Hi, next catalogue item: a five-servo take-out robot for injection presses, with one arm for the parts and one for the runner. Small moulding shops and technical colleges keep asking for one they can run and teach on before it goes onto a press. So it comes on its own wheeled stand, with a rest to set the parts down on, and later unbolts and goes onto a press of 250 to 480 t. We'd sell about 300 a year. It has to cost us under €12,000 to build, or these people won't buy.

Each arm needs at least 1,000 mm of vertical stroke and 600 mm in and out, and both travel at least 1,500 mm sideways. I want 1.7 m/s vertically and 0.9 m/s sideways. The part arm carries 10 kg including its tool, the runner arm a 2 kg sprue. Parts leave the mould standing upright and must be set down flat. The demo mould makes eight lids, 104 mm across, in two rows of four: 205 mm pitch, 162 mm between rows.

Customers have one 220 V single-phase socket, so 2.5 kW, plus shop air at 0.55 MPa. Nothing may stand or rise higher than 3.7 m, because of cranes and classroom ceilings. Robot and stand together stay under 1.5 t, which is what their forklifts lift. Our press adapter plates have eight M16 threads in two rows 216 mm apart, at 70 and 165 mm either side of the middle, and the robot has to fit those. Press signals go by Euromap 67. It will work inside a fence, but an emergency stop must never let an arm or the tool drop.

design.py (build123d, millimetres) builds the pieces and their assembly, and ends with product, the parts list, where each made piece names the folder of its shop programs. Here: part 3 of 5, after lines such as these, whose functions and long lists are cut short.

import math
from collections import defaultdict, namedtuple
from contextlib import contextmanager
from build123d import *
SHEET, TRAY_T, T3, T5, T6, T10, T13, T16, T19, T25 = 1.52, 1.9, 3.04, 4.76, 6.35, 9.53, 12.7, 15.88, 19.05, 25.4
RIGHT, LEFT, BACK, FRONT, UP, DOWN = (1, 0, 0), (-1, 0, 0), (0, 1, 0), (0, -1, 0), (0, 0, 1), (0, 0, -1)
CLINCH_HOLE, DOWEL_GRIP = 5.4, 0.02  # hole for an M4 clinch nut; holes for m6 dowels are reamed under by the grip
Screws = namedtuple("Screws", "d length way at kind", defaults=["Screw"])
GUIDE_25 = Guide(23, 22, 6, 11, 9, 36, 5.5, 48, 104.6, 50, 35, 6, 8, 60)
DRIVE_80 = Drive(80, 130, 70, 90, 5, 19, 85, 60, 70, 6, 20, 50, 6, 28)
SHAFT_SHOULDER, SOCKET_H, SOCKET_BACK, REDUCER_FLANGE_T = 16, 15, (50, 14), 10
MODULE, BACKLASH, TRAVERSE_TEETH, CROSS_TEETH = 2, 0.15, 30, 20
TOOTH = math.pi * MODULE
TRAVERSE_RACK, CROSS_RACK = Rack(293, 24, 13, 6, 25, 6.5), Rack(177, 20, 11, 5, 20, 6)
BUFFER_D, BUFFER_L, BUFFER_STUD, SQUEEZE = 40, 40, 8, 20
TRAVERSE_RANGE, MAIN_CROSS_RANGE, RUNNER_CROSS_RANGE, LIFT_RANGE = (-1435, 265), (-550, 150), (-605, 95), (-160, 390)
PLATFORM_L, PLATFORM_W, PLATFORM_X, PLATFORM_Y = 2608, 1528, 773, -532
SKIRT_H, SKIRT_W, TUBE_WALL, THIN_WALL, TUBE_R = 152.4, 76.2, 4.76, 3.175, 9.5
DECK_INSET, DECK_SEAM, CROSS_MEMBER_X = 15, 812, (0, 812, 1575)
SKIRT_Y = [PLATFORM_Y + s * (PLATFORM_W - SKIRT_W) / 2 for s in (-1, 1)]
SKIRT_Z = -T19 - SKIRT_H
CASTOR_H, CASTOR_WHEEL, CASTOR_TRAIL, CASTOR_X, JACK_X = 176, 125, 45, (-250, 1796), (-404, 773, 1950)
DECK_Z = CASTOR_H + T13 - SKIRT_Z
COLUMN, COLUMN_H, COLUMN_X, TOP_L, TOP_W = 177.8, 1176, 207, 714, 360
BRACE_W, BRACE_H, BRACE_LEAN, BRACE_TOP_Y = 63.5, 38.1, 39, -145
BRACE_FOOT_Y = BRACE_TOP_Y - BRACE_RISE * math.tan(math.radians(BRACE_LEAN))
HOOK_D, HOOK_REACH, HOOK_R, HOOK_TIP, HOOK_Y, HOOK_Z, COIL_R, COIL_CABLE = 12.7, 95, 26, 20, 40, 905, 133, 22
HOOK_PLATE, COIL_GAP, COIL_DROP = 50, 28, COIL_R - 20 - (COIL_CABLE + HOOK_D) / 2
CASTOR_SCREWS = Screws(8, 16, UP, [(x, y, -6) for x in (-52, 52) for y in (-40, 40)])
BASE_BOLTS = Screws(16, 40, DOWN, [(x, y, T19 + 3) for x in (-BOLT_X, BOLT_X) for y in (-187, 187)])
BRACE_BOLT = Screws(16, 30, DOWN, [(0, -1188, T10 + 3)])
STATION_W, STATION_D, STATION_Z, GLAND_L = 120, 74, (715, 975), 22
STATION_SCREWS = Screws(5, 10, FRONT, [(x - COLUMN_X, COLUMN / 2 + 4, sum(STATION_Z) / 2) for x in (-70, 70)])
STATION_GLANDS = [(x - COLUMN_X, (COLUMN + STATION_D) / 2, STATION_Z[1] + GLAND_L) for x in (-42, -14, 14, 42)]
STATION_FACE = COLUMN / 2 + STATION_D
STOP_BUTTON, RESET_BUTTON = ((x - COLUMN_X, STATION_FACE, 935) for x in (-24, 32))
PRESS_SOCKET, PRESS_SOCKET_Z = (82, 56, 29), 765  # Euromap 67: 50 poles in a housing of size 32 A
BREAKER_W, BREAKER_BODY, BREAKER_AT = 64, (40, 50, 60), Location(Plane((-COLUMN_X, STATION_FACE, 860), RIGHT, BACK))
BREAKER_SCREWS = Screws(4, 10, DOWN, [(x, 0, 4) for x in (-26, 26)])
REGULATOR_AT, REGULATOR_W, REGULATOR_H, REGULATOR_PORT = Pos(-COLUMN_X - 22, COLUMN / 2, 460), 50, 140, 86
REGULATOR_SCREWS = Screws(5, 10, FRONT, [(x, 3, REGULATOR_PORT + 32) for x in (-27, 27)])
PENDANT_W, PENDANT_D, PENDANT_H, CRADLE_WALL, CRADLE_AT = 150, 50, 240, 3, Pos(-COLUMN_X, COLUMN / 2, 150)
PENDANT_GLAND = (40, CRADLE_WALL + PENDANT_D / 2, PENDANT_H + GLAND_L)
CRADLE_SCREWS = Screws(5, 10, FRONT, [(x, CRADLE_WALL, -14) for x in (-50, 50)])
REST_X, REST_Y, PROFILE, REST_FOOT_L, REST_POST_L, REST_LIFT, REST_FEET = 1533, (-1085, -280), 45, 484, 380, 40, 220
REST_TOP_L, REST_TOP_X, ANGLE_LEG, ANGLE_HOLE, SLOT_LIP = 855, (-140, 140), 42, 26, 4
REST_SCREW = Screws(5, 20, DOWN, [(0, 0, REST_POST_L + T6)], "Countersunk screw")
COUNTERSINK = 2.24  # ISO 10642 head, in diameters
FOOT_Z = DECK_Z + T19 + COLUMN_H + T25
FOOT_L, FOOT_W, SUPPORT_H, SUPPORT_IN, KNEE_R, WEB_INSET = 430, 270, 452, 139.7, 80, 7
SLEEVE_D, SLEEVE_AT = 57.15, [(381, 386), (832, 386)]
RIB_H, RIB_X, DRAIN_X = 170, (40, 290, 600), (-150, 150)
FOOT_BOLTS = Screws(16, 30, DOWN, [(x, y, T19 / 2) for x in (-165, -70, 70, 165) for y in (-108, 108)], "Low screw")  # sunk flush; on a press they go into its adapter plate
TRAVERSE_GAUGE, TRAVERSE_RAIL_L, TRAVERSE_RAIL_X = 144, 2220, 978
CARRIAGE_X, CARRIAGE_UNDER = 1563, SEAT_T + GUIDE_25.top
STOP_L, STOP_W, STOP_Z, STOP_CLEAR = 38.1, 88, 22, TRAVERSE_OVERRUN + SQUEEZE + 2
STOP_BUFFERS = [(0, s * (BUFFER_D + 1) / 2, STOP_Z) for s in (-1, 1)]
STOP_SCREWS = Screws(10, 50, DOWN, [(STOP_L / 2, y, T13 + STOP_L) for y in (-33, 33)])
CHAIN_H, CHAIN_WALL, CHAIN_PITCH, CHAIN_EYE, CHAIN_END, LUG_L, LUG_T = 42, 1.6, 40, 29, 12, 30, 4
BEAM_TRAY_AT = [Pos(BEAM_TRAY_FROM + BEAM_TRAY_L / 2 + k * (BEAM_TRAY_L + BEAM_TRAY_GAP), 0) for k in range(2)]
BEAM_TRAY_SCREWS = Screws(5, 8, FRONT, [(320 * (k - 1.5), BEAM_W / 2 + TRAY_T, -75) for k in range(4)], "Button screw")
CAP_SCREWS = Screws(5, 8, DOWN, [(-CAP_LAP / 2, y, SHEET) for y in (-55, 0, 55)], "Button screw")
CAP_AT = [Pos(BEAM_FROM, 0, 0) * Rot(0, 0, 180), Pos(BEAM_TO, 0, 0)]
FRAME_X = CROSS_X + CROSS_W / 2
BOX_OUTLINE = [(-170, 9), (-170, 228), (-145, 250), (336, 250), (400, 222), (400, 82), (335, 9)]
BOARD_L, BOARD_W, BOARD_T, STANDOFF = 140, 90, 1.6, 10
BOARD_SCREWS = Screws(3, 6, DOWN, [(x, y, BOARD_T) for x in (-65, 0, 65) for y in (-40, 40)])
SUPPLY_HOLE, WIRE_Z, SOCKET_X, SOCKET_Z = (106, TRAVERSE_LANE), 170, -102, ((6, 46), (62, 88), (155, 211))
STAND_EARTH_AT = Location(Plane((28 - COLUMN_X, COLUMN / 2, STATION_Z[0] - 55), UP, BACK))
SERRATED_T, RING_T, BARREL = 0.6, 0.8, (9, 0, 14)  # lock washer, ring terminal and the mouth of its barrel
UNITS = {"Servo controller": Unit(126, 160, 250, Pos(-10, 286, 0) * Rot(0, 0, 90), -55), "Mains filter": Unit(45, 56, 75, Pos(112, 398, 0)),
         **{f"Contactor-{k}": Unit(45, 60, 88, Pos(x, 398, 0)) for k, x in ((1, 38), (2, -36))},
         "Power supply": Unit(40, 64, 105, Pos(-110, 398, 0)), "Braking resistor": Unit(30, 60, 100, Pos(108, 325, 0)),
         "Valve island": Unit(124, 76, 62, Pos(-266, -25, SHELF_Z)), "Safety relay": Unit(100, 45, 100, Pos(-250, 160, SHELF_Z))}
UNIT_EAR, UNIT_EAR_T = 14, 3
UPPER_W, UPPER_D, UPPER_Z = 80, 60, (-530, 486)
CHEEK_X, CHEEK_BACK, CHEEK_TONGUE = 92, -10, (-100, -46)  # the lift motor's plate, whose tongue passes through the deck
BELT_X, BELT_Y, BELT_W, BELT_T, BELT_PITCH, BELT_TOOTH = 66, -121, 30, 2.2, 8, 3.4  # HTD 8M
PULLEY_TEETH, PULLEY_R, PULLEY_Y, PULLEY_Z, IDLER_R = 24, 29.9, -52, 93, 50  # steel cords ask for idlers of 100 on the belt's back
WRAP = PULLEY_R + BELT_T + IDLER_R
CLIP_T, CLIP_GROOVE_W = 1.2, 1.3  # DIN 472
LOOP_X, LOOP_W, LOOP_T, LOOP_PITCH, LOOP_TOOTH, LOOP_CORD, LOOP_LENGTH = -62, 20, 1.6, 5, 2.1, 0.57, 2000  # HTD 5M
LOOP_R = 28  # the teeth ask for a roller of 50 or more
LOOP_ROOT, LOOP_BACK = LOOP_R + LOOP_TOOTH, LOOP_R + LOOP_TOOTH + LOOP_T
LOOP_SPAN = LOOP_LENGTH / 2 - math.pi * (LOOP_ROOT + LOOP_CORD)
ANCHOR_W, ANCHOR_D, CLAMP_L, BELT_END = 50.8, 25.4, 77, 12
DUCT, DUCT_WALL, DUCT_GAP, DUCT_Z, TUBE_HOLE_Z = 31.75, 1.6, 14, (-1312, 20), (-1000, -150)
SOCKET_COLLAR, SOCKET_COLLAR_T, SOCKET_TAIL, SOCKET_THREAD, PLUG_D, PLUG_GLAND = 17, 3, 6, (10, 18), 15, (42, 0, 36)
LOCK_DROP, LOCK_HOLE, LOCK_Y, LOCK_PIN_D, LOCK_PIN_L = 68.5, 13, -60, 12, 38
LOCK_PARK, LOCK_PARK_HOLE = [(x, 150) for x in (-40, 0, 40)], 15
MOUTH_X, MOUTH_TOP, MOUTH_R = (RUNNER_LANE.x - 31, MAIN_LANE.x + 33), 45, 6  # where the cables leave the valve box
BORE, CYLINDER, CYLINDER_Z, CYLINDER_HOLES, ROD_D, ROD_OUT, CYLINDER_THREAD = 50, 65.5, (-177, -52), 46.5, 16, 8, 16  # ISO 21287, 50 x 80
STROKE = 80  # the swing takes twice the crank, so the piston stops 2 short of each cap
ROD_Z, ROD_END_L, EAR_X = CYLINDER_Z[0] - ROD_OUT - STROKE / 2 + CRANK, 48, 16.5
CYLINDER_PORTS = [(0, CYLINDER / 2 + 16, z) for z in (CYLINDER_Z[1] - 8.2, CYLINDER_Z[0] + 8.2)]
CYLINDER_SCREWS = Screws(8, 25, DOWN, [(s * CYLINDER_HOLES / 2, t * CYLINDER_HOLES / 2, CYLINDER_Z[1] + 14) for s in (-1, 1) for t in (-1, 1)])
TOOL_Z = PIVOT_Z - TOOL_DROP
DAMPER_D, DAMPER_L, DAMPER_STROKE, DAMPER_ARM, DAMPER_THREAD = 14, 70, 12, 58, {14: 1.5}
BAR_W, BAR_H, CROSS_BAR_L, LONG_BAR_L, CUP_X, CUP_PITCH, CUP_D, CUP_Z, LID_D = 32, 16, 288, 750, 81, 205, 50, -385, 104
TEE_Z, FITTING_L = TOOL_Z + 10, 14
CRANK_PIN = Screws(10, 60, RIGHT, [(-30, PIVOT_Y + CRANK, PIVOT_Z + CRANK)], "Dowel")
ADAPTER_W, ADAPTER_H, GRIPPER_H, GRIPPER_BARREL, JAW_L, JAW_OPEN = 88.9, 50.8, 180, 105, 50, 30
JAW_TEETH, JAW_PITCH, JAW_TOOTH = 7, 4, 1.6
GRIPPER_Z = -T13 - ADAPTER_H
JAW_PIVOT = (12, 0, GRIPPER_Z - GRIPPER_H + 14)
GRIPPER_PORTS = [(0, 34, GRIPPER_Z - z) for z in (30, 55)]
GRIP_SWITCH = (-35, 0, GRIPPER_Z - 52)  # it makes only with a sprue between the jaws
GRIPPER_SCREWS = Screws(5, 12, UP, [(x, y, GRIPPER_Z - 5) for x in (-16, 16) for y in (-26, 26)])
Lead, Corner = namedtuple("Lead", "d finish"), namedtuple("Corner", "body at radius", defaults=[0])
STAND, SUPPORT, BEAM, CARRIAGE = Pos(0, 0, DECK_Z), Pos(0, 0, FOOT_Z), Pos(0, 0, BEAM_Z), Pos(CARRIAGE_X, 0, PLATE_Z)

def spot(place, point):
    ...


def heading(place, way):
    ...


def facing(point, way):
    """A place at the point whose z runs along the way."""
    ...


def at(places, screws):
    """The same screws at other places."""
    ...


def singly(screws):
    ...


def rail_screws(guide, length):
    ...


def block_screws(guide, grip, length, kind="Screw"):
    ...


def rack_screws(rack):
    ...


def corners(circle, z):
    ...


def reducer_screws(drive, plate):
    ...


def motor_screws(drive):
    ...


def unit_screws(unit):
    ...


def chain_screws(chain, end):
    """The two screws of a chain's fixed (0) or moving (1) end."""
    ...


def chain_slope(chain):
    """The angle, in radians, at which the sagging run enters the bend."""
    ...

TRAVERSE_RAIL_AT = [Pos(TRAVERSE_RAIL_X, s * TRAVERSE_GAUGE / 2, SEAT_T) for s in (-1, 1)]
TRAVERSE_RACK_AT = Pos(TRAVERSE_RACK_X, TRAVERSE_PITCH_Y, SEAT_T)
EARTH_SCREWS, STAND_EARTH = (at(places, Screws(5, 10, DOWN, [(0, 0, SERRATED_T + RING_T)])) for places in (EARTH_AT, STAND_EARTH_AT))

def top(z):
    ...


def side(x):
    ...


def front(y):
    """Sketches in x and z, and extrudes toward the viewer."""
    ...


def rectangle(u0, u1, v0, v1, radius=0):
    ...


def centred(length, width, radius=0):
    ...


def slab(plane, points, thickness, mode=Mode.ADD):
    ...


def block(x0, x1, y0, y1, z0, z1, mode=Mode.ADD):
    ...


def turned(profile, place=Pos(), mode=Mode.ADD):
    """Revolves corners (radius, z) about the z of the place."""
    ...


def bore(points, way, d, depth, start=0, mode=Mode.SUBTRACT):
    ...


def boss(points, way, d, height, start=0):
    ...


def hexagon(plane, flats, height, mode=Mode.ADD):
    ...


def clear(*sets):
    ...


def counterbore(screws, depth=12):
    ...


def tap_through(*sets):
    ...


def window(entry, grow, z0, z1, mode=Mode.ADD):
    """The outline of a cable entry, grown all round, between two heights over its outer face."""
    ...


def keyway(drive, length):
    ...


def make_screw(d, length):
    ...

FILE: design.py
def make_countersunk_screw(d, length):
    head = COUNTERSINK * d / 2
    with BuildPart() as screw:
        turned([(0, -length), (0.4 * d, -length), (d / 2, 0.1 * d - length), (d / 2, d / 2 - head), (head, 0), (0, 0)])
        hexagon(top(-0.44 * d), 0.6 * d, d, Mode.SUBTRACT)
    return screw.part


def make_set_screw(d, length):
    with BuildPart() as screw:
        turned([(0, -length), (0.4 * d, -length), (d / 2, 0.1 * d - length), (d / 2, 0), (0, 0)])
        hexagon(top(-d), d / 2, d, Mode.SUBTRACT)
    return screw.part


def make_washer_screw(d, length):
    """A cap screw with its captive washer, which lies on z = 0."""
    with BuildPart() as screw:
        add(Pos(0, 0, 1) * make_screw(d, length))
        boss([(0, 0, 0)], UP, 2 * d, 1)
    return screw.part


def make_dowel(d, length):
    with BuildPart() as pin:
        boss([(0, 0, 0)], UP, d, length)
        chamfer(pin.edges().filter_by(GeomType.CIRCLE), d / 10)
    return pin.part


def make_nut(d, flats, height):
    with BuildPart() as nut:
        hexagon(top(0), flats, height)
        turned([(d / 2, 0), (flats / 2, 0), (flats * 0.6, height / 5), (flats * 0.6, height * 0.8), (flats / 2, height), (d / 2, height)], mode=Mode.INTERSECT)
    return nut.part


def make_lock_nut():
    with BuildPart() as nut:
        add(make_nut(5, 8, 4.7))
        turned([(2.5, 4.7), (3.75, 4.7), (3.2, 6.2), (2.5, 6.2)])
    return nut.part


def make_ring_terminal():
    """Angled, and drawn where it lies on its lock washer."""
    x, _, z = BARREL
    with BuildPart() as lug:
        boss([(0, 0, SERRATED_T)], UP, 10, RING_T)
        block(0, x, -2.5, 2.5, SERRATED_T, SERRATED_T + RING_T)
        boss([BARREL], DOWN, 5.5, z - SERRATED_T)
        bore([(0, 0, 0)], UP, 5.3, z)
    return lug.part


def make_clinch_nut():
    with BuildPart() as nut:
        turned([(2, -0.9), (CLINCH_HOLE / 2, -0.9), (CLINCH_HOLE / 2, 0), (3.95, 0), (3.95, 2), (2, 2)])
    return nut.part


def make_ring(hole, d, height):
    """Washers, spacers and bearing rings."""
    with BuildPart() as ring:
        turned(rectangle(hole / 2, d / 2, 0, height))
    return ring.part


def make_e_clip():
    with BuildPart() as clip:
        turned(rectangle(4.5, 9.25, 0, 1.1))
        block(0, 10, -3.8, 3.8, 0, 1.1, Mode.SUBTRACT)
    return clip.part


def make_lock_pin():
    """The head lies on z = 0; the balls near the tip are left out."""
    r, tip = LOCK_PIN_D / 2, -LOCK_PIN_L
    with BuildPart() as pin:
        turned([(0, tip), (r - 1, tip), (r, tip + 1), (r, 0), (11, 0), (11, 14), (5, 14), (5, 20), (0, 20)])
    return pin.part


def make_flanged_bush():
    with BuildPart() as bush:
        turned([(6, 1), (10, 1), (10, 0), (7.02, 0), (7.02, -10.5), (6.7, -11), (6, -11)])  # sold oversize for an H7 bore
    return bush.part


def make_bore_circlip(groove):
    r, lugs = groove / 2, [(x, 3.7 - groove / 2, 0) for x in (-4.75, 4.75)]
    with BuildPart() as clip:
        boss([(0, 0, 0)], UP, groove, CLIP_T)
        bore([(0, -0.6, 0)], UP, groove - 4.8, CLIP_T)
        boss(lugs, UP, 4.4, CLIP_T)
        block(-2.75, 2.75, -r, 0, 0, CLIP_T, Mode.SUBTRACT)
        bore(lugs, UP, 2, CLIP_T)
    return clip.part


def make_standoff():
    with BuildPart() as standoff:
        hexagon(top(0), 5.5, STANDOFF)
        boss([(0, 0, 0)], DOWN, 3, 6)
        bore([(0, 0, STANDOFF)], DOWN, 3, 6)
    return standoff.part


def rail_section(guide, play):
    w, waist, h = guide.w / 2 + play, guide.w * 0.365 + play, guide.h
    half = [(w, -play), (w, 0.45 * h), (waist, 0.58 * h), (waist, 0.68 * h), (w, 0.8 * h), (w, 0.95 * h + play), (w - 0.05 * h, h + play)]
    return half + [(-u, v) for u, v in reversed(half)]


def make_rail(guide, length):
    screws = rail_screws(guide, length)
    with BuildPart() as rail:
        slab(side(-length / 2), rail_section(guide, 0), length)
        clear(screws)
        bore(screws.at, UP, guide.head, guide.sink)
    return rail.part


def make_guide_block(guide):
    w, steel = guide.block_w / 2, guide.block_l * 0.34
    with BuildPart() as runner:
        slab(side(-steel), rectangle(-w, w, guide.gap, guide.top, 0.6), 2 * steel)
        block(-guide.block_l / 2, guide.block_l / 2, 1 - w, w - 1, guide.gap, guide.top - 1.2)  # end caps with wipers
        boss([(guide.block_l / 2, 0, guide.top - 5)], RIGHT, 5, 4)  # grease nipple
        slab(side(-guide.block_l), rail_section(guide, 0.15), 2 * guide.block_l, Mode.SUBTRACT)
        bore(block_screws(guide, 0, 0).at, DOWN, guide.thread, guide.deep)
    return runner.part


def make_rack(rack):
    """The pitch line runs along x from the middle of a gap."""
    flank, root, length = math.tan(math.radians(20)), -1.25 * MODULE, rack.teeth * TOOTH
    tooth = [(TOOTH / 2 + s * (TOOTH / 4 - y * flank), y) for s, y in ((-1, root), (-1, MODULE), (1, MODULE), (1, root))]
    teeth = [(k * TOOTH + x, y) for k in range(rack.teeth) for x, y in tooth]
    with BuildPart() as bar:
        slab(top(0), [(0, MODULE - rack.bar), (0, root), *teeth, (length, root), (length, MODULE - rack.bar)], rack.bar)
        counterbore(rack_screws(rack))
    return bar.part


def make_reducer(drive):
    """The output face lies on z = 0 and the motor stands above."""
    r, length = drive.square / 2, drive.reducer_l
    with BuildPart() as case:
        turned([(0, -3), (drive.pilot / 2 - 0.6, -3), (drive.pilot / 2 - 0.015, -2.4), (drive.pilot / 2 - 0.015, 0), (r, 0), (r, 22), (r - 1, 22), (r - 1, length - 28), (0, length - 28)])
        slab(top(length - 28), centred(drive.square, drive.square, 5), 28)
        bore([(0, 0, length)], DOWN, drive.spigot, 4)
        bore([(0, 0, length)], DOWN, drive.rotor_d + 16.2, length - 20)
        bore([(0, 0, -3)], UP, drive.shaft_d + 5.1, 24)
        bore([(r, 0, length - 16)], LEFT, 8, r)  # for the key to the clamp hub
        if drive.flange:
            turned(rectangle(r - 1, drive.flange / 2, 0, REDUCER_FLANGE_T))
            clear(reducer_screws(drive, 0))
        else:
            bore(corners(drive.pcd, 0), UP, drive.screw, 15)
        bore(corners(drive.motor_pcd, length), DOWN, drive.motor_screw, 12)
    return case.part


def key_at(drive):
    return Location(Plane((drive.shaft_d / 2 - drive.key * 0.6, 0, -(drive.shaft_l + SHAFT_SHOULDER) / 2), UP, RIGHT))


def make_key(drive):
    with BuildPart() as key:
        with BuildSketch():
            SlotOverall(drive.key_l, drive.key)
        extrude(amount=drive.key)
    return key.part


def make_reducer_shaft(drive):
    """Output shaft with its planet carrier."""
    r, carrier = drive.shaft_d / 2, drive.rotor_d / 2 + 8
    with BuildPart() as shaft:
        turned([(0, -drive.shaft_l), (r - 0.6, -drive.shaft_l), (r, 0.6 - drive.shaft_l), (r, -SHAFT_SHOULDER), (r + 2.5, -SHAFT_SHOULDER), (r + 2.5, 20.1), (carrier, 20.1), (carrier, 32), (0, 32)])
        bore([(0, 0, -drive.shaft_l)], UP, drive.screw, 14)
        add(key_at(drive) * make_key(drive), mode=Mode.SUBTRACT)
    return shaft.part


def make_reducer_sun(drive):
    """Sun wheel with the clamp hub for the motor's shaft."""
    with BuildPart() as sun:
        boss([(0, 0, 0)], UP, drive.rotor_d + 16, drive.reducer_l - 6, 32.2)
        bore([(0, 0, drive.reducer_l)], DOWN, drive.rotor_d, 31)
    return sun.part


def motor_sockets(drive):
    """Mouths of the power and the encoder plug."""
    return [(drive.square / 2 + SOCKET_H, 0, drive.reducer_l + drive.motor_l + brake - back) for back, brake in zip(SOCKET_BACK, (0, drive.brake_l))]


def make_motor(drive):
    s, z, cut = drive.square / 2, drive.reducer_l, drive.square * 0.33
    with BuildPart() as motor:
        slab(top(z), centred(drive.square, drive.square, 5), 8)
        boss([(0, 0, z)], DOWN, drive.spigot - 0.03, 3)
        for w, z0, z1 in ((s, 8, drive.motor_l - 28), (s - 1.5, drive.motor_l - 28, drive.motor_l + drive.brake_l)):  # stator; brake and encoder
            slab(top(z + z0), [(w, cut - w), (w, w - cut), (w - cut, w), (cut - w, w), (-w, w - cut), (-w, cut - w), (cut - w, -w), (w - cut, -w)], z1 - z0)
        boss(motor_sockets(drive), LEFT, 14, SOCKET_H + 2)
        clear(motor_screws(drive))
        bore([(0, 0, z - 3)], UP, drive.rotor_d + 0.1, 20)
        bore([(0, 0, z + 15)], UP, s + 0.6, 56)
    return motor.part


def make_rotor(drive):
    z = drive.reducer_l
    with BuildPart() as rotor:
        turned([(0, z - 30), (drive.rotor_d / 2 - 0.6, z - 30), (drive.rotor_d / 2, z - 29.4), (drive.rotor_d / 2, z + 15.1), (drive.square / 4, z + 15.1), (drive.square / 4, z + 70.9), (0, z + 70.9)])
    return rotor.part

def make_pulley():
    """HTD 8M pulley, in the place that it has on the reducer's shaft."""
    mid, r = BELT_X - CHEEK_X - T13, PULLEY_R - 0.05
    z0, z1, end = mid - BELT_W / 2 - 0.8, mid + BELT_W / 2 + 0.8, -DRIVE_80.shaft_l - 0.5
    with BuildPart() as pulley:
        turned([(10, end), (14, end), (14, z0 - 1.2), (r + 3.5, z0 - 1.2), (r + 3.5, z0), (r, z0), (r, z1), (r + 3.5, z1), (r + 3.5, z1 + 1.2), (20, z1 + 1.2), (20, -SHAFT_SHOULDER), (10, -SHAFT_SHOULDER)])
        with BuildSketch(top(z0)):
            with PolarLocations(r - 1, PULLEY_TEETH):
                Circle(2.6)
        extrude(amount=z1 - z0, mode=Mode.SUBTRACT)
        keyway(DRIVE_80, 2 * DRIVE_80.shaft_l)
    return pulley.part


def make_lift_belt():
    """From clamp to clamp along the upper stage. It is drawn straight on past its loop, which travels along it"""
    length = UPPER_Z[1] - UPPER_Z[0]
    with BuildPart() as belt:
        with BuildSketch(side(BELT_X - BELT_W / 2)):
            with Locations((BELT_Y - BELT_T / 2, -length / 2)):
                Rectangle(BELT_T, length - 2 * BELT_END)
            with Locations(*[(BELT_Y - BELT_T - BELT_TOOTH + 2.5, -BELT_PITCH * k) for k in range(2, length // BELT_PITCH - 1)]):
                Circle(2.5)
        extrude(amount=BELT_W)
    return belt.part


def make_belt_wrap():
    """The loop of the lift belt round the back idlers and the pulley; its teeth are left out"""
    y, r = BELT_Y + IDLER_R, IDLER_R
    with BuildPart() as belt:
        with BuildSketch(side(BELT_X - BELT_W / 2).shift_origin((BELT_X - BELT_W / 2, 0, PULLEY_Z))):
            with BuildLine():
                for t in (0, BELT_T):
                    reach = PULLEY_R + BELT_T - t
                    ThreePointArc((PULLEY_Y, -reach), (PULLEY_Y + reach, 0), (PULLEY_Y, reach))
                    for s in (-1, 1):
                        Line((PULLEY_Y, s * reach), (y, s * reach))
                        RadiusArc((y, s * reach), (BELT_Y - t, s * WRAP), s * (r + t))
                for s in (-1, 1):
                    Line((BELT_Y, s * WRAP), (BELT_Y - BELT_T, s * WRAP))
            make_face()
        extrude(amount=BELT_W, dir=RIGHT)
    return belt.part


def make_doubling_belt():  # the teeth of the straight runs, which travel with the clamps, are left out
    r, step = 1.5, math.degrees(LOOP_PITCH / (LOOP_ROOT + LOOP_CORD))
    with BuildPart() as belt:
        with BuildSketch(Plane.YZ):
            SlotCenterToCenter(LOOP_SPAN, 2 * LOOP_BACK, rotation=90)
            SlotCenterToCenter(LOOP_SPAN, 2 * LOOP_ROOT, rotation=90, mode=Mode.SUBTRACT)
            with Locations(*[Pos(0, s * LOOP_SPAN / 2) * Rot(0, 0, step * k) * Pos(0, s * (LOOP_R + r)) for s in (-1, 1) for k in range(-9, 10)]):
                Circle(r)
        extrude(amount=LOOP_W / 2, both=True)
    return belt.part


def chain_line(chain, out=0):
    """Fixed run, bend and moving run, so far outside the chain's middle line."""
    r, slope = chain.radius + out, chain_slope(chain)
    crown, end = (r * math.sin(slope), r * math.cos(slope)), (-chain.moving, r + chain.sag)
    run = Edge.make_tangent_arc(crown, (-math.cos(slope), math.sin(slope)), end) if chain.sag else Edge.make_line(crown, end)
    return [Edge.make_line((-chain.fixed, -r), (0, -r)), Edge.make_three_point_arc((0, -r), (r, 0), crown), run]


def make_drag_chain(chain):
    """The bend lies round the origin; the fixed run (y < 0) and the moving run leave toward -x. Links and brackets are one solid, without the cable-tie combs"""
    h, w, links, hinges = CHAIN_H / 2, chain.width / 2, [], []
    for edge in chain_line(chain):
        count = round(edge.length / CHAIN_PITCH)
        places = [Location(Plane(edge @ (k / count / 2), edge % (k / count / 2), UP)) for k in range(2 * count)]
        hinges, links = hinges + places[::2], links + places[1::2]
    outer, inner = chain_line(chain, h), chain_line(chain, -h)
    with BuildPart() as carrier:
        for end, (s, length, level) in enumerate(((-1, chain.fixed, chain.radius), (1, chain.moving, chain.radius + chain.sag))):  # end brackets
            screws = chain_screws(chain, end)
            if chain.ends[end] == "lug":
                block(-length - LUG_L, 5 - length, s * (level + h - LUG_T), s * (level + h), -w, w)
            else:
                for x, y, _ in screws.at:
                    middle = y - math.copysign(2.5, y - s * level)
                    slab(top(-w), rectangle(x - 5, x + 5, middle - 7.5, middle + 7.5, 3), chain.width)
            clear(screws)
        with BuildSketch(top(-w)):  # crossbars
            with Locations(*[link * Pos(0, s * (h - 1.5)) for link in links for s in (-1, 1)]):
                Rectangle(chain.links.bar, CHAIN_WALL)
        extrude(amount=chain.width)
        with BuildSketch(top(-w), top(w - CHAIN_WALL)):  # side plates
            make_face([*outer, *inner, Edge.make_line(outer[0] @ 0, inner[0] @ 0), Edge.make_line(outer[-1] @ 1, inner[-1] @ 1)])
            with Locations(*[hinge * Pos(0, s * h) for hinge in hinges[1:] for s in (-1, 1)]):
                Rectangle(3, 2 * chain.links.notch, mode=Mode.SUBTRACT)
        extrude(amount=CHAIN_WALL, dir=UP)
        for z, way in ((-w, UP), (w, DOWN)):
            bore([spot(hinge, (0, 0, z)) for hinge in hinges[1:]], way, 8, chain.links.pivot)
    return carrier.part


def make_buffer():
    with BuildPart() as buffer:
        turned([(0, -10), (BUFFER_STUD / 2, -10), (BUFFER_STUD / 2, 0), (BUFFER_D / 2, 0), (BUFFER_D / 2, BUFFER_L, 3), (0, BUFFER_L)])
    return buffer.part


def make_shock_absorber():
    """Its nose lies on z = 0."""
    with BuildPart() as body:
        turned([(0, 0), (DAMPER_D / 2 - 1, 0), (DAMPER_D / 2, 1), (DAMPER_D / 2, DAMPER_L - 6), (0, DAMPER_L - 6)])
        hexagon(top(DAMPER_L - 6), 10, 6)
        bore([(0, 0, 0)], UP, 5.05, 10)
        bore([(0, 0, 10)], UP, 9.05, DAMPER_STROKE + 8.2)
    return body.part


def make_absorber_plunger():
    with BuildPart() as plunger:
        turned([(0, 0), (2.5, 0, 1), (2.5, DAMPER_STROKE + 10.1), (0, DAMPER_STROKE + 10.1)])
        boss([(0, 0, DAMPER_STROKE + 10.1)], UP, 9, 8)
    return plunger.part


def make_grommet(hole, wall):
    r = hole / 2
    with BuildPart() as grommet:
        turned([(r - 1.2, 1), (r + 1.2, 1), (r + 1.2, 0), (r, 0), (r, -wall), (r + 0.6, -wall), (r - 0.4, -wall - 1.5), (r - 1.2, -wall - 1.5)])
    return grommet.part


def make_entry_grommet(entry, cables):
    """A rubber frame with a membrane, punched where each cable passes."""
    def passes(cable):
        points = [(entry.plane.to_local_coords(p - CARRIAGE.position), abs(way.dot(entry.plane.z_dir)) > 0.999) for _, p, way in cable["through"]]
        ends = [p for a, b in zip(points, points[1:]) if a[0].Z * b[0].Z < 0 for p, square in (a, b) if square]
        return [entry.plane.from_local_coords((p.X, p.Y)) for p in ends if abs(p.X) < entry.w / 2 and abs(p.Y) < entry.h / 2][:1]

    with BuildPart() as grommet:
        window(entry, 0, -entry.wall, entry.rise + 2)
        window(entry, 3, 0, 2)
        window(entry, 0.7, -entry.wall - 2, -entry.wall)
        window(entry, -2, -entry.wall - 2, entry.rise, Mode.SUBTRACT)
        for cable in filter(passes, cables):
            bore(passes(cable), entry.plane.z_dir, cable["d"], entry.rise + 2, entry.rise)
    return grommet.part


def make_edge_protector():
    (x0, x1), y = MOUTH_X, BOX_OUTLINE[0][0]
    with BuildPart() as protector:
        slab(side(x0 + MOUTH_R), rectangle(y - 2, y + SHEET + 2, MOUTH_TOP - 2, MOUTH_TOP + 7, 1.5), x1 - x0 - 2 * MOUTH_R)
        block(x0, x1, y, y + SHEET, MOUTH_TOP, MOUTH_TOP + 8, Mode.SUBTRACT)
    return protector.part


def make_sensor(length):
    with BuildPart() as sensor:
        turned([(0, 0), (5.4, 0), (6, 0.6), (6, length - 8), (4, length - 8), (3, length), (0, length)])
    return sensor.part


def make_wrist_socket():
    """It comes through the duct's wall from inside, and a lock nut holds it."""
    with BuildPart() as socket:
        turned([(0, -SOCKET_TAIL), (5.5, -SOCKET_TAIL), (6, 0.5 - SOCKET_TAIL), (6, SOCKET_THREAD[1] - 0.6), (5.4, SOCKET_THREAD[1]), (0, SOCKET_THREAD[1])])
        hexagon(top(-DUCT_WALL - SOCKET_COLLAR_T), SOCKET_COLLAR, SOCKET_COLLAR_T)
    return socket.part


def make_wrist_plug():
    (z0, z1), (reach, _, z), r = SOCKET_THREAD, PLUG_GLAND, PLUG_D / 2
    with BuildPart() as plug:
        turned([(6.5, z0), (r, z0), (r, z1 + 3), (r - 1.5, z1 + 3), (r - 1.5, z1 + 5), (r + 0.5, z1 + 5), (r + 0.5, z + 12, 3), (0, z + 12), (0, z1), (6, z1), (6, z0 + 0.5)])  # coupling nut and head
        turned([(0, 0), (5.5, 0), (5.5, reach / 2), (3.5, reach), (0, reach)], facing((0, 0, z), RIGHT))  # strain relief
    return plug.part


def make_unit(name):
    """A boxed unit on its two ears, with terminal shoulders or cooling ribs."""
    unit = UNITS[name]
    l, w, h = unit.l / 2, unit.w / 2, unit.h
    with BuildPart() as case:
        slab(Plane((0, unit.ears, 0)), centred(unit.l + 2 * UNIT_EAR, 24, 3), UNIT_EAR_T)
        slab(top(0), centred(unit.l, unit.w, 2), h)
        if name in ("Servo controller", "Braking resistor", "Valve island"):
            with Locations((0, 0, h)):
                with GridLocations(unit.l / 6, 1, 5, 1):
                    Box(2, unit.w, 24, mode=Mode.SUBTRACT)
        else:
            with Locations((0, -w, h), (0, w, h)):
                Box(unit.l, 28, 24, mode=Mode.SUBTRACT)
        if name == "Servo controller":  # keyed sockets
            for heights in SOCKET_Z:
                block(2 - l, l - 2, w, unit.at.position.X - SOCKET_X, *heights)
        clear(unit_screws(unit))
    return case.part


def make_relay_board():
    with BuildPart() as board:
        slab(top(0), centred(BOARD_L, BOARD_W), BOARD_T)
        bore(BOARD_SCREWS.at, DOWN, 3.2, BOARD_T)
    return board.part


def make_supply_station():
    (x0, y, z), (x1, _, _) = STATION_SCREWS.at
    length, width, height = PRESS_SOCKET
    socket = Plane((-COLUMN_X, STATION_FACE, PRESS_SOCKET_Z), RIGHT, BACK)
    with BuildPart() as box:
        slab(front(y), rectangle(x0 - 9, x1 + 9, z - 20, z + 20, 5), 4)
        slab(front(STATION_FACE), rectangle(-COLUMN_X - STATION_W / 2, STATION_W / 2 - COLUMN_X, *STATION_Z, 8), STATION_D)
        boss([(u, v, STATION_Z[0]) for u, v, _ in STATION_GLANDS], DOWN, 22, GLAND_L)  # for the mains, the pendant, the fence's gate switch and the air
        boss(STATION_GLANDS, DOWN, 22, GLAND_L)
        slab(socket, centred(length + 20, width, 4), 4)
        slab(socket, centred(length, width, 5), height)
        slab(socket.offset(height - 12), centred(length - 10, width - 10, 2), 12, Mode.SUBTRACT)
        with Locations(BREAKER_AT):
            Box(*BREAKER_BODY, align=(Align.CENTER, Align.CENTER, Align.MAX), mode=Mode.SUBTRACT)
        tap_through(at(BREAKER_AT, BREAKER_SCREWS))
        bore([STOP_BUTTON, RESET_BUTTON], FRONT, 22, 25)
        clear(STATION_SCREWS)
    return box.part


def make_breaker():
    with BuildPart() as breaker:
        Box(*[size - 1 for size in BREAKER_BODY], align=(Align.CENTER, Align.CENTER, Align.MAX))
        slab(top(0), centred(BREAKER_W, BREAKER_W, 5), 4)
        boss([(0, 0, 0)], UP, 40, 14)
        slab(top(0), centred(12, 46, 4), 34)
        clear(BREAKER_SCREWS)
    return breaker.part


def make_filter_regulator():
    y, port, half = STATION_D / 2, REGULATOR_PORT, REGULATOR_W / 2
    with BuildPart() as regulator:
        turned([(0, 0), (5, 0), (5, 10), (20, 14, 6), (20, port), (15, port), (15, REGULATOR_H, 3), (0, REGULATOR_H)], Pos(0, y))  # drain, bowl and knob
        slab(top(port - 21), rectangle(-half, half, 0, y + half, 2), 42)
        slab(front(3), rectangle(-half - 10, half + 10, port, port + 40, 4), 3)
        boss([(0, y, port)], BACK, 40, half + 18)  # gauge
        boss([(0, y, port)], LEFT, 12, half + 25)  # plug for the works' air hose
        clear(REGULATOR_SCREWS)
    return regulator.part


def make_pendant_cradle():
    half, depth, t = PENDANT_W / 2 + 0.5, PENDANT_D + 0.5, CRADLE_WALL
    with BuildPart() as cradle:
        block(-half - t, half + t, 0, depth + 2 * t, -t, 60)
        slab(front(t), rectangle(-half - t, half + t, -24, 160, 6), t)
        block(-half, half, t, t + depth, 0, 60, Mode.SUBTRACT)
        clear(CRADLE_SCREWS)
    return cradle.part


def make_teach_pendant():
    y = CRADLE_WALL + PENDANT_D
    with BuildPart() as pendant:
        slab(front(y), rectangle(-PENDANT_W / 2, PENDANT_W / 2, 0, PENDANT_H, 18), PENDANT_D)
        slab(front(y), rectangle(-58, 32, 28, 182, 2), 1.5, Mode.SUBTRACT)  # screen
        boss([(54, y, 74 + 20 * k) for k in range(6)], BACK, 14, 1.5)  # keys
        boss([(-40, y, PENDANT_H - 30)], BACK, 36, 24)  # stop button
        boss([(40, y, PENDANT_H - 30)], BACK, 22, 14)  # mode key
        boss([(-PENDANT_W / 2, y - PENDANT_D / 2, 130)], LEFT, 26, 5)  # enabling switch
        boss([PENDANT_GLAND], DOWN, 16, GLAND_L)
    return pendant.part


def make_reset_button():
    with BuildPart() as button:
        turned([(0, -20), (11, -20), (11, 0), (15, 0), (15, 10), (11, 10), (11, 13, 1), (0, 13)])
    return button.part


def make_stop_button():
    with BuildPart() as button:
        turned([(0, -20), (11, -20), (11, 0), (15, 0), (15, 12), (9, 12), (9, 20), (20, 20), (20, 32, 6), (0, 32)])
    return button.part


def make_cable_coil():  # the turns of the mains lead are drawn as one ring
    with BuildPart() as coil:
        with BuildSketch(Plane.XZ):
            with Locations(*[(COIL_R - 20 * layer, 20 * turn) for layer in (0, 1) for turn in range(4)]):
                Circle(COIL_CABLE / 2)
            with Locations((COIL_R - 10, 30)):
                Rectangle(20, 60)
        revolve(axis=Axis.Z)
    return coil.part


def make_castor_fork():
    axle = CASTOR_WHEEL / 2 - CASTOR_H
    with BuildPart() as fork:
        slab(top(-6), centred(130, 104, 10), 6)
        boss([(0, 0, 0)], DOWN, 84, 32)
        for x in (-32, 26):
            slab(side(x), [(-26, -28), (CASTOR_TRAIL - 18, axle - 16, 12), (CASTOR_TRAIL + 20, axle - 16, 12), (26, -28)], 6)
        boss([(-36, CASTOR_TRAIL, axle)], RIGHT, 16, 72)
        clear(CASTOR_SCREWS)
    return fork.part


def make_castor_wheel():
    r = CASTOR_WHEEL / 2
    with BuildPart() as wheel:
        turned([(8.05, -25.8), (20, -25.8), (24, -10), (r - 18, -10), (r - 14, -24), (r, -24, 8), (r, 24, 8), (r - 14, 24), (r - 18, 10), (24, 10), (20, 25.8), (8.05, 25.8)])
    return wheel.part


def make_levelling_foot(d, base, height):
    with BuildPart() as foot:
        turned([(0, 0), (base / 2, 0), (base / 2, d / 3), (d, d), (d / 2, d), (d / 2, height), (0, height)])
        hexagon(top(d), 1.5 * d, 0.7 * d)
    return foot.part


def make_corner_bracket():
    with BuildPart() as bracket:
        slab(front(19), [(0, 0), (ANGLE_LEG, 0), (ANGLE_LEG, 6), (6, ANGLE_LEG), (0, ANGLE_LEG)], 38)
        block(5, ANGLE_LEG, -15, 15, 5, ANGLE_LEG, Mode.SUBTRACT)
        bore([(ANGLE_HOLE, 0, 0)], UP, 9, 5)
        bore([(0, 0, ANGLE_HOLE)], RIGHT, 9, 5)
    return bracket.part


def make_slot_nut():
    with BuildPart() as nut:
        slab(side(-10), [(-9.5, 0), (-9.5, -4), (-6, -8), (6, -8), (9.5, -4), (9.5, 0)], 20)
        bore([(0, 0, 0)], DOWN, 8, 8)
    return nut.part


def make_profile_cap():  # the barbed ribs of its peg are left out
    with BuildPart() as cap:
        slab(top(0), centred(PROFILE, PROFILE, 3), 3)
        boss([(0, 0, 0)], DOWN, 7.1, 8)
    return cap.part


def make_flip_cylinder():
    z0, z1 = CYLINDER_Z
    with BuildPart() as barrel:
        slab(top(z0), centred(CYLINDER, CYLINDER, 6), z1 - z0)
        bore([(x, y, z1) for x, y, _ in CYLINDER_SCREWS.at], DOWN, CYLINDER_SCREWS.d, CYLINDER_THREAD)
        for x in (-9, 9):  # grooves for the reed switches
            block(x - 2, x + 2, -CYLINDER / 2, 4 - CYLINDER / 2, z0, z1, Mode.SUBTRACT)
        boss(CYLINDER_PORTS, FRONT, 13, 16)  # flow restrictors with pilot check valves
        bore([(0, 0, z0)], UP, ROD_D + 0.1, 14)
        bore([(0, 0, z0 + 12)], UP, BORE, STROKE + 12.2)
    return barrel.part


def make_flip_rod():
    length = ROD_OUT + STROKE + 12.1
    with BuildPart() as rod:
        boss([(0, 0, ROD_Z + length)], UP, BORE - 0.1, 12)
        boss([(0, 0, ROD_Z)], UP, ROD_D, length)
        bore([(0, 0, ROD_Z)], UP, CRANK_PIN.d, CYLINDER_THREAD)
    return rod.part


def make_rod_end():  # ISO 12240-4, M10; its ball is drawn in one with it
    with BuildPart() as end:
        boss([(0, 0, 0)], UP, CRANK_PIN.d, ROD_END_L, 10)
        boss([(0, 0, 0)], RIGHT, 28, 5.25, -5.25)
        boss([(0, 0, 0)], RIGHT, 15, 7, -7)
        bore([(0, 0, 0)], RIGHT, CRANK_PIN.d + 0.04, 7, -7)
    return end.part


def make_cup_stem():
    seat, end = TOOL_Z - 2 * BAR_H, TEE_Z - FITTING_L
    with BuildPart() as stem:
        turned([(0, CUP_Z + 9), (3.6, CUP_Z + 9), (4.6, CUP_Z + 12), (4, CUP_Z + 12), (4, CUP_Z + 20), (5, CUP_Z + 20), (5, seat - 6), (4, seat - 6), (4, end), (0, end)])
        hexagon(top(seat - 6), 13, 6)
        bore([(0, 0, end)], DOWN, 3, end - CUP_Z)
        bore([(0, 0, end)], DOWN, 5, 7)
    return stem.part


def make_fitting(*ports):
    """Push-in fitting on an M5 stud."""
    with BuildPart() as fitting:
        Box(12, 12, 12)
        turned([(0, 0), (4.5, 0), (4.5, -FITTING_L), (2.5, -FITTING_L), (2.5, -FITTING_L - 5), (0, -FITTING_L - 5)])
        for way in ports:
            boss([(0, 0, 0)], way, 11, FITTING_L)
        for way in ports:
            bore([(0, 0, 0)], way, 6.1, FITTING_L, 4)
            bore([(0, 0, 0)], way, 3.5 if way[1] else 2.5, FITTING_L, -2)
        bore([(0, 0, 0)], DOWN, 2.5, 2 * FITTING_L)
    return fitting.part


def make_suction_cup():
    with BuildPart() as cup:
        turned([(CUP_D / 2 - 2, 0), (CUP_D / 2, 0), (CUP_D / 2, 1.5), (18, 11), (10, 17), (9, 24), (4.85, 24), (4.85, 20), (3.85, 20), (3.85, 12), (4.8, 12), (4.8, 8), (16, 8)])  # its neck sits behind the stem's barb
    return cup.part


def make_lid(closed):
    """The moulding: a lid with its frame on a film hinge."""
    r = LID_D / 2
    with BuildPart() as lid:
        turned([(0, 0), (r, 0, 2), (r, -8), (r - 1.5, -8), (r - 1.5, -1.5), (0, -1.5)])
        turned(rectangle(r - 14, r, -1, 1), Pos(0, 0, -9) if closed else Pos(1 - r, 0, -7) * Rot(0, 52, 0) * Pos(r - 1.5, 0, 0))
    return lid.part


def gripper_finger(hand):
    x, _, z = JAW_PIVOT
    tip = GRIPPER_Z - GRIPPER_H - JAW_L
    teeth = [(0.2 + hand * JAW_TOOTH * (k % 2 - 0.5), tip + JAW_PITCH * k / 2, 0) for k in range(2 * JAW_TEETH, -1, -1)]
    return [(hand * u, v, r) for u, v, r in [(x + 9, z + 9, 8), (x - 9, z + 9, 8), (x - 7, tip + 34, 0), *teeth, (x, tip, 2), (x + 9, tip + 34, 5)]]


def make_gripper_body():
    z = GRIPPER_Z - GRIPPER_H
    with BuildPart() as body:
        slab(top(GRIPPER_Z - 5), centred(50, 66, 4), 5)
        slab(top(GRIPPER_Z - GRIPPER_BARREL), centred(50, 40, 4), GRIPPER_BARREL)
        slab(top(z), centred(44, 34, 2), GRIPPER_H)
        slab(top(GRIP_SWITCH[2] - 12), rectangle(GRIP_SWITCH[0], 0, -4, 4), 24)
        block(0, 26, -12.2, 12.2, z, z + 28, Mode.SUBTRACT)
        slab(front(12), gripper_finger(-1), 24)
        boss([JAW_PIVOT], BACK, 6, 18, -18)
        boss(GRIPPER_PORTS, FRONT, 13, 14)
        clear(GRIPPER_SCREWS)
    return body.part


def make_gripper_jaw():
    with BuildPart() as jaw:
        slab(front(12), gripper_finger(1), 24)
        bore([JAW_PIVOT], BACK, 6.06, 13, -13)
    return jaw.part


# ---------------------------------------------------------------- the plan of assembly
class Plan:
    """Records, step by step, where each copy goes, what it moves with, and the way that it comes from."""

    def __init__(self):
        self.places, self.bodies = defaultdict(list), defaultdict(list, frame=[])
        self.order, self.joins, self.joints, self.couples, self.drives, self.slings, self.loops, self.tools, self.cables = ([] for _ in range(9))
        self.followers, self.stops = [], []
        self.use("frame", Pos())

    def use(self, body, datum, hand=1):
        """What follows belongs to this body and is given from this datum; hand -1 mirrors it front to back."""
        self.body, self.datum, self.hand = body, datum, hand

    def point(self, p):
        x, y, z = p
        return spot(self.datum, (x, self.hand * y, z))

    def way(self, v):
        return Vector(*[round(c, 9) for c in self.point(v) - self.datum.position])

    def place(self, place, symmetry):
        """On the mirrored arm a piece is turned over about its own plane of symmetry."""
        if self.hand > 0:
            return self.datum * place
        images = [Vector(p) - symmetry.z_dir * 2 * (Vector(p) - symmetry.origin).dot(symmetry.z_dir) for p in ((0, 0, 0), RIGHT, UP)]
        origin, x, z = [self.point(spot(place, p)) for p in images]
        return Location(Plane(origin, x - origin, z - origin))

    def copy(self, piece, place=Pos(), symmetry=Plane.XZ, body=None):
        self.places[piece].append(self.place(place, symmetry))
        name = f"{piece}-{len(self.places[piece])}"
        self.bodies[body or self.body].append(name)
        return name

    def step(self, names, way=UP, travel=60):
        if isinstance(way, str):
            self.order.append({"put": names, "in_place": way})
        elif isinstance(way, list):
            self.order.append({"put": names, "path": [self.way(move) for move in way]})
        else:
            self.order.append({"put": names, "from": self.way(way), "travel": travel} if self.order else {"put": names})
        return names

    def put(self, piece, place=Pos(), way=UP, travel=60, symmetry=Plane.XZ, **joins):
        """One copy in one step; weld=[...], press=[...] name what it is joined to."""
        name, = self.step([self.copy(piece, place, symmetry)], way, travel)
        self.joins += [[name, other, kind] for kind, others in joins.items() for other in others]
        return name

    def put_all(self, piece, places, way=UP, travel=60):
        return self.step([self.copy(piece, place) for place in places], way, travel)

    def screw(self, *sets, travel=0):
        for screws in sets:
            out = -Vector(screws.way)
            self.put_all(f"{screws.kind} M{screws.d}x{screws.length}", [facing(p, out) for p in screws.at], out, travel or screws.length + 2)

    def bolt(self, screws, washer):
        self.put_all(washer, [facing(p, screws.way) for p in screws.at], -Vector(screws.way), 10)
        self.screw(screws)

    def behind(self, nut, screws, grip):
        """Nuts for the screws, on the far side of what they grip."""
        return self.put_all(nut, [facing(Vector(p) + Vector(screws.way) * grip, screws.way) for p in screws.at], screws.way, 12)

    def earth(self, *places):
        for piece in ("Serrated lock washer", "Ring terminal"):
            self.put_all(piece, places, heading(places[0], UP), 15)

    def clinch(self, screws, grip, sheet):
        self.joins += [[name, sheet, "press"] for name in self.behind("Clinch nut", screws, grip)]

    def dowel(self, pins, into):
        names = self.put_all(f"Dowel {pins.d}x{pins.length}", [facing(p, pins.way) for p in pins.at], -Vector(pins.way), pins.length + 5)
        self.joins += [[name, other, "press"] for name in names for other in into]

    def joint(self, name, kind, on, moves, point, axis, limits=None, **more):
        self.joints.append({"name": name, "type": kind, "on": on, "moves": moves, "at": self.point(point), "axis": axis, **({"range": list(limits)} if limits else {}), **more})

    def via(self, *corners):
        """Corners (x, y, z) or (x, y, z, radius) of a cable's way on the present body."""
        return [Corner(self.body, self.point(c[:3]), *c[3:]) for c in map(tuple, corners)]

    def lay(self, lead, *ways):
        """A cable along the corners, each bent to its own radius or to a little over three diameters."""
        corners = [corner for way in ways for corner in way]
        legs = [(b.at - a.at).normalized() for a, b in zip(corners, corners[1:])]
        through = [[corners[0].body, corners[0].at, legs[0]]]
        for corner, a, b in zip(corners[1:], legs, legs[1:]):
            setback = (corner.radius or 3.2 * lead.d) * (b - a).length / (b + a).length
            for point, way in ((corner.at - a * setback, a), (corner.at + b * setback, b)):
                if (point - through[-1][1]).dot(way) > 2:
                    through.append([corner.body, point, way])
        self.cables.append({**lead._asdict(), "through": [*through, [corners[-1].body, corners[-1].at, legs[-1]]]})

    @contextmanager
    def bench(self, name, way=UP, travel=100):
        """What is put inside is built aside, and then goes in as one."""
        way, outer, self.order = self.way(way), self.order, []
        yield
        outer += [{"group": name, "steps": self.order}, {"put": ["@" + name], **({"from": way, "travel": travel} if outer else {})}]
        self.order = outer


def fit_platform(plan):
    plan.use("frame", STAND)
    middle = Pos(PLATFORM_X, PLATFORM_Y, SKIRT_Z + SKIRT_H / 2)
    near = plan.put("Long skirt", middle * Pos(0, (SKIRT_W - PLATFORM_W) / 2))
    ties = [plan.put("Short skirt", middle * Rot(0, 0, turn) * Pos(0, (SKIRT_W - PLATFORM_L) / 2), UP, 200, weld=[near]) for turn in (-90, 90)]
    ties += [plan.put("Cross member", middle * Pos(x - PLATFORM_X, 0) * Rot(0, 0, 90), UP, 200, weld=[near]) for x in CROSS_MEMBER_X]
    far = plan.put("Long skirt", middle * Rot(0, 0, 180) * Pos(0, (SKIRT_W - PLATFORM_W) / 2), BACK, 120, weld=ties)
    castors, jacks = [], []
    for skirt, y, inward in zip((near, far), SKIRT_Y, (18, -18)):
        for x in CASTOR_X:
            castors.append(Pos(x, y + inward, SKIRT_Z - T13) * Rot(0, 0, 180 * (inward < 0)))
            plan.put("Castor pad", castors[-1], DOWN, weld=[skirt])
        for x in JACK_X:
            jacks.append(Pos(x, y, SKIRT_Z - T19))
            plan.put("Jack pad", jacks[-1], DOWN, weld=[skirt])
    plan.put("Left deck", weld=[near, far, ties[0]])
    plan.put("Right deck", weld=[near, far, ties[1]])
    for place in castors:
        plan.step([plan.copy("Castor fork", place), plan.copy("Castor wheel", place * facing((0, CASTOR_TRAIL, CASTOR_WHEEL / 2 - CASTOR_H), RIGHT))], DOWN)
    plan.screw(at(castors, CASTOR_SCREWS))
    plan.put_all("Nut M16", [jack * Rot(180, 0, 0) for jack in jacks], DOWN)
    plan.put_all("Levelling jack", [jack * Pos(0, 0, T19 - T13 - CASTOR_H) for jack in jacks], DOWN, 80)


def fit_stand(plan):
    with plan.bench("stand"):
        base = plan.put("Stand base")
        columns = {x: plan.put("Column", Pos(x, 0, T19), weld=[base]) for x in (-COLUMN_X, COLUMN_X)}
        head = plan.put("Stand top", Pos(0, 0, FOOT_Z - DECK_Z), weld=columns.values())
        for x, column in columns.items():
            for turn in (0, 90, 180, 270):
                face = Pos(x, 0, T19) * Rot(0, 0, turn) * Pos(COLUMN / 2, 0)
                plan.put("Foot gusset", face, heading(face, RIGHT), 20, weld=[column, base])
                plan.put("Head gusset", face * Pos(0, 0, COLUMN_H) * Rot(180, 0, 0), heading(face, RIGHT), 20, weld=[column, head])
        brace = plan.put("Brace", Pos(0, BRACE_FOOT_Y, T10) * Rot(-BRACE_LEAN, 0, 0) * Rot(0, 0, 90), FRONT, 100, weld=[head])
        plan.put("Brace foot", Pos(), DOWN, weld=[brace])
        root = Pos(-COLUMN_X - COLUMN / 2, HOOK_Y, HOOK_Z)
        pad = plan.put("Hook plate", root * Rot(0, -90, 0), LEFT, weld=[columns[-COLUMN_X]])
        hook = plan.put("Cable hook", root * Pos(-T5, 0, 0), LEFT, weld=[pad])
    plan.bolt(BASE_BOLTS, "Washer M16")
    plan.bolt(BRACE_BOLT, "Washer M16")
    for x, y in LOCK_PARK:
        plan.put("Lock pin", Pos(x, y, LOCK_PIN_L), rests=["Left deck-1"])
    plan.put("Supply station", Pos(), BACK)
    plan.earth(STAND_EARTH_AT)
    plan.screw(STATION_SCREWS, STAND_EARTH)
    plan.put("Stop button", facing(STOP_BUTTON, BACK), BACK)
    plan.put("Reset button", facing(RESET_BUTTON, BACK), BACK)
    for piece, place, screws in (("Breaker", BREAKER_AT, BREAKER_SCREWS), ("Filter regulator", REGULATOR_AT, REGULATOR_SCREWS), ("Pendant cradle", CRADLE_AT, CRADLE_SCREWS)):
        plan.put(piece, place, BACK, 80)
        plan.screw(at(place, screws))
    plan.put("Teach pendant", CRADLE_AT, UP, 62, rests=["Pendant cradle-1"])
    plan.put("Cable coil", root * facing((-COIL_GAP, 0, -COIL_DROP), LEFT), "wound", rests=[hook])


def fit_part_rest(plan):
    plan.use("frame", STAND)
    h = PROFILE / 2
    with plan.bench("part rest", RIGHT, 400):
        plan.put("Rest top", Pos(REST_X, sum(REST_Y) / 2, REST_LIFT + PROFILE))
        for k, y in enumerate(REST_Y):
            middle = Pos(REST_X, y, REST_LIFT + h)
            with plan.bench(f"rest leg {k + 1}", DOWN):
                foot = plan.put("Rest foot", middle)
                for turn in (0, 180):
                    half = middle * Rot(0, 0, turn)
                    plan.put("Slot nut", half * Pos(h + ANGLE_HOLE, 0, h - SLOT_LIP), heading(half, RIGHT), 220)
                    plan.put("Corner bracket", half * Pos(h, 0, h))
                    plan.screw(at(half, Screws(8, 16, DOWN, [(h + ANGLE_HOLE, 0, h + 5)])))
                    plan.put("Profile cap", half * Pos(REST_FOOT_L / 2, 0) * Rot(0, 90, 0), heading(half, RIGHT), press=[foot])
                    plan.put("Thin nut M8", half * facing((REST_FEET, 0, -h), DOWN), DOWN)
                    plan.put("Rest jack", half * Pos(REST_FEET, 0, -REST_LIFT - h), DOWN, rests=["Right deck-1"])
                plan.put("Rest post", middle * Pos(0, 0, h))
                for turn in (0, 180):
                    half = middle * Rot(0, 0, turn)
                    plan.put("Slot nut", half * Pos(h - SLOT_LIP, 0, h + ANGLE_HOLE) * Rot(0, 90, 0), UP, REST_POST_L)
                    plan.screw(at(half, Screws(8, 16, LEFT, [(h + 5, 0, h + ANGLE_HOLE)])))
            plan.screw(at(middle * Pos(0, 0, h), REST_SCREW))


def fit_traverse_beam(plan):
    plan.use("frame", SUPPORT)
    with plan.bench("beam weldment"):
        foot = plan.put("Support foot")
        sides = [plan.put("Support side", Pos(0, s * (SUPPORT_IN + T6) / 2), weld=[foot]) for s in (-1, 1)]
        for x in RIB_X:
            plan.put("Support rib", Pos(x, 0, SUPPORT_H), UP, 200, weld=sides)
        for x, z in SLEEVE_AT:
            plan.put("Lifting sleeve", facing((x, 0, z), FRONT), FRONT, 200, weld=sides)
        plan.put("Support back", Pos(), LEFT, weld=sides)
        plan.put("Support belly", Pos(), RIGHT, 100, weld=sides)
        plan.put("Support nose", Pos(), UP, 100, weld=sides)
        plan.use("frame", BEAM)
        beam = plan.put("Traverse beam", weld=sides)
        stops = [Pos(CARRIAGE_X + end, 0) * Rot(0, 0, turn) * Pos(FRAME_X + STOP_CLEAR, 0) for end, turn in zip(TRAVERSE_RANGE, (180, 0))]
        for stop in stops:
            plan.put("Stop pad", stop, weld=[beam])
        for piece in ("Zone cam", "Front seat", "Outer front seat", "Rear seat", "Outer rear seat"):
            plan.put(piece, weld=[beam])
    plan.screw(*singly(at(BEAM.inverse() * SUPPORT, FOOT_BOLTS)), travel=130)
    for stop in stops:
        plan.put("Traverse stop", stop)
        plan.screw(at(stop, STOP_SCREWS))
        plan.put_all("Buffer", [stop * facing(point, LEFT) for point in STOP_BUFFERS], heading(stop, LEFT), 15)
    plan.put_all("Traverse rail", TRAVERSE_RAIL_AT)
    plan.screw(at(TRAVERSE_RAIL_AT, rail_screws(GUIDE_25, TRAVERSE_RAIL_L)))
    plan.put("Traverse rack", TRAVERSE_RACK_AT)
    plan.screw(at(TRAVERSE_RACK_AT, rack_screws(TRAVERSE_RACK)))
    plan.put_all("Beam tray", BEAM_TRAY_AT, BACK)
    plan.put_all("Beam cap", CAP_AT, UP, 140)
    plan.screw(at(BEAM_TRAY_AT, BEAM_TRAY_SCREWS), at(CAP_AT, CAP_SCREWS))

def fit_drive(plan, axis, kind, drive, ratio, place, plate, wheel, wheel_z, clock=0):
    """Reducer, keyed wheel and motor. Gives the wheel and the motor's two parts."""
    carrier, output, rotor = plan.body, axis + " output", axis + " rotor"
    out, shaft = heading(place, UP), place * Rot(0, 0, clock)
    unit = [plan.copy(f"{kind} reducer", place), plan.copy(f"{kind} reducer shaft", shaft, body=output), plan.copy(f"{kind} reducer sun", place, body=rotor)]
    plan.step(unit, out, 70)
    plan.screw(at(place, reducer_screws(drive, plate)))
    plan.body = output
    plan.put(f"Key {drive.key}", shaft * key_at(drive), heading(shaft, RIGHT), 6, press=[unit[1]])
    wheel = plan.put(wheel, shaft * Pos(0, 0, wheel_z), -out, 40)
    plan.bolt(at(place, Screws(drive.screw, 12, UP, [(0, 0, -drive.shaft_l - 2.5)])), f"Shaft washer M{drive.screw}")
    plan.body = carrier
    motor = plan.step([plan.copy(f"{kind} motor", place), plan.copy(f"{kind} rotor", place, body=rotor)], out, 40)
    plan.screw(at(place, motor_screws(drive)))
    plan.joins.append([motor[1], unit[2], "clamp"])
    for body in (output, rotor):
        plan.joint(body, "hinge", carrier, body, place.position, plan.way(out))
    plan.couples.append({"follows": rotor, "drive": output, "ratio": ratio, "between": [unit[2], unit[1]], "unit": True})
    return wheel, motor


def fit_rack_drive(plan, axis, kind, drive, ratio, place, teeth, rack, along, toward, torque):
    """along: how far the pinion stands from the rack's first gap; toward: the angle at which the rack lies."""
    radius = MODULE * teeth / 2
    clock = toward - plan.hand * math.degrees(along % TOOTH / radius)
    pinion, motor = fit_drive(plan, axis, kind, drive, ratio, place, T16, f"{kind} pinion", -drive.shaft_l - 0.5, clock)
    plan.couples.append({"follows": axis + " output", "drive": axis, "ratio": -math.degrees(1 / radius), "between": [pinion, rack]})
    rate(plan, axis, motor, torque, ratio, radius)


def rate(plan, axis, motor, torque, ratio, radius, **more):
    """Thrust and speed from the motor's rated torque at 3000 rpm, with 5% lost in the gearing and threefold overload."""
    thrust = round(0.95 * torque * ratio / radius * 1000, -1)
    plan.drives.append({"joint": axis, "by": motor, "rated": thrust, "peak": 3 * thrust, "speed": round(50 / ratio * 2 * math.pi * radius), **more})


def fit_chain(plan, piece, chain, datum, place, fixed, moving, tow):
    """A drag chain that lies in a tray."""
    plan.use(fixed, datum)
    plan.slings.append([plan.put(piece, place, "threaded"), fixed, moving])
    screws = at(place, chain_screws(chain, 0))
    plan.screw(screws, travel=110)
    plan.behind("Lock nut M5", screws, LUG_T + TRAY_T)
    plan.use(moving, CARRIAGE)
    plan.screw(tow)
    if tow.way == DOWN:
        plan.behind("Lock nut M5", tow, T5 + LUG_T)
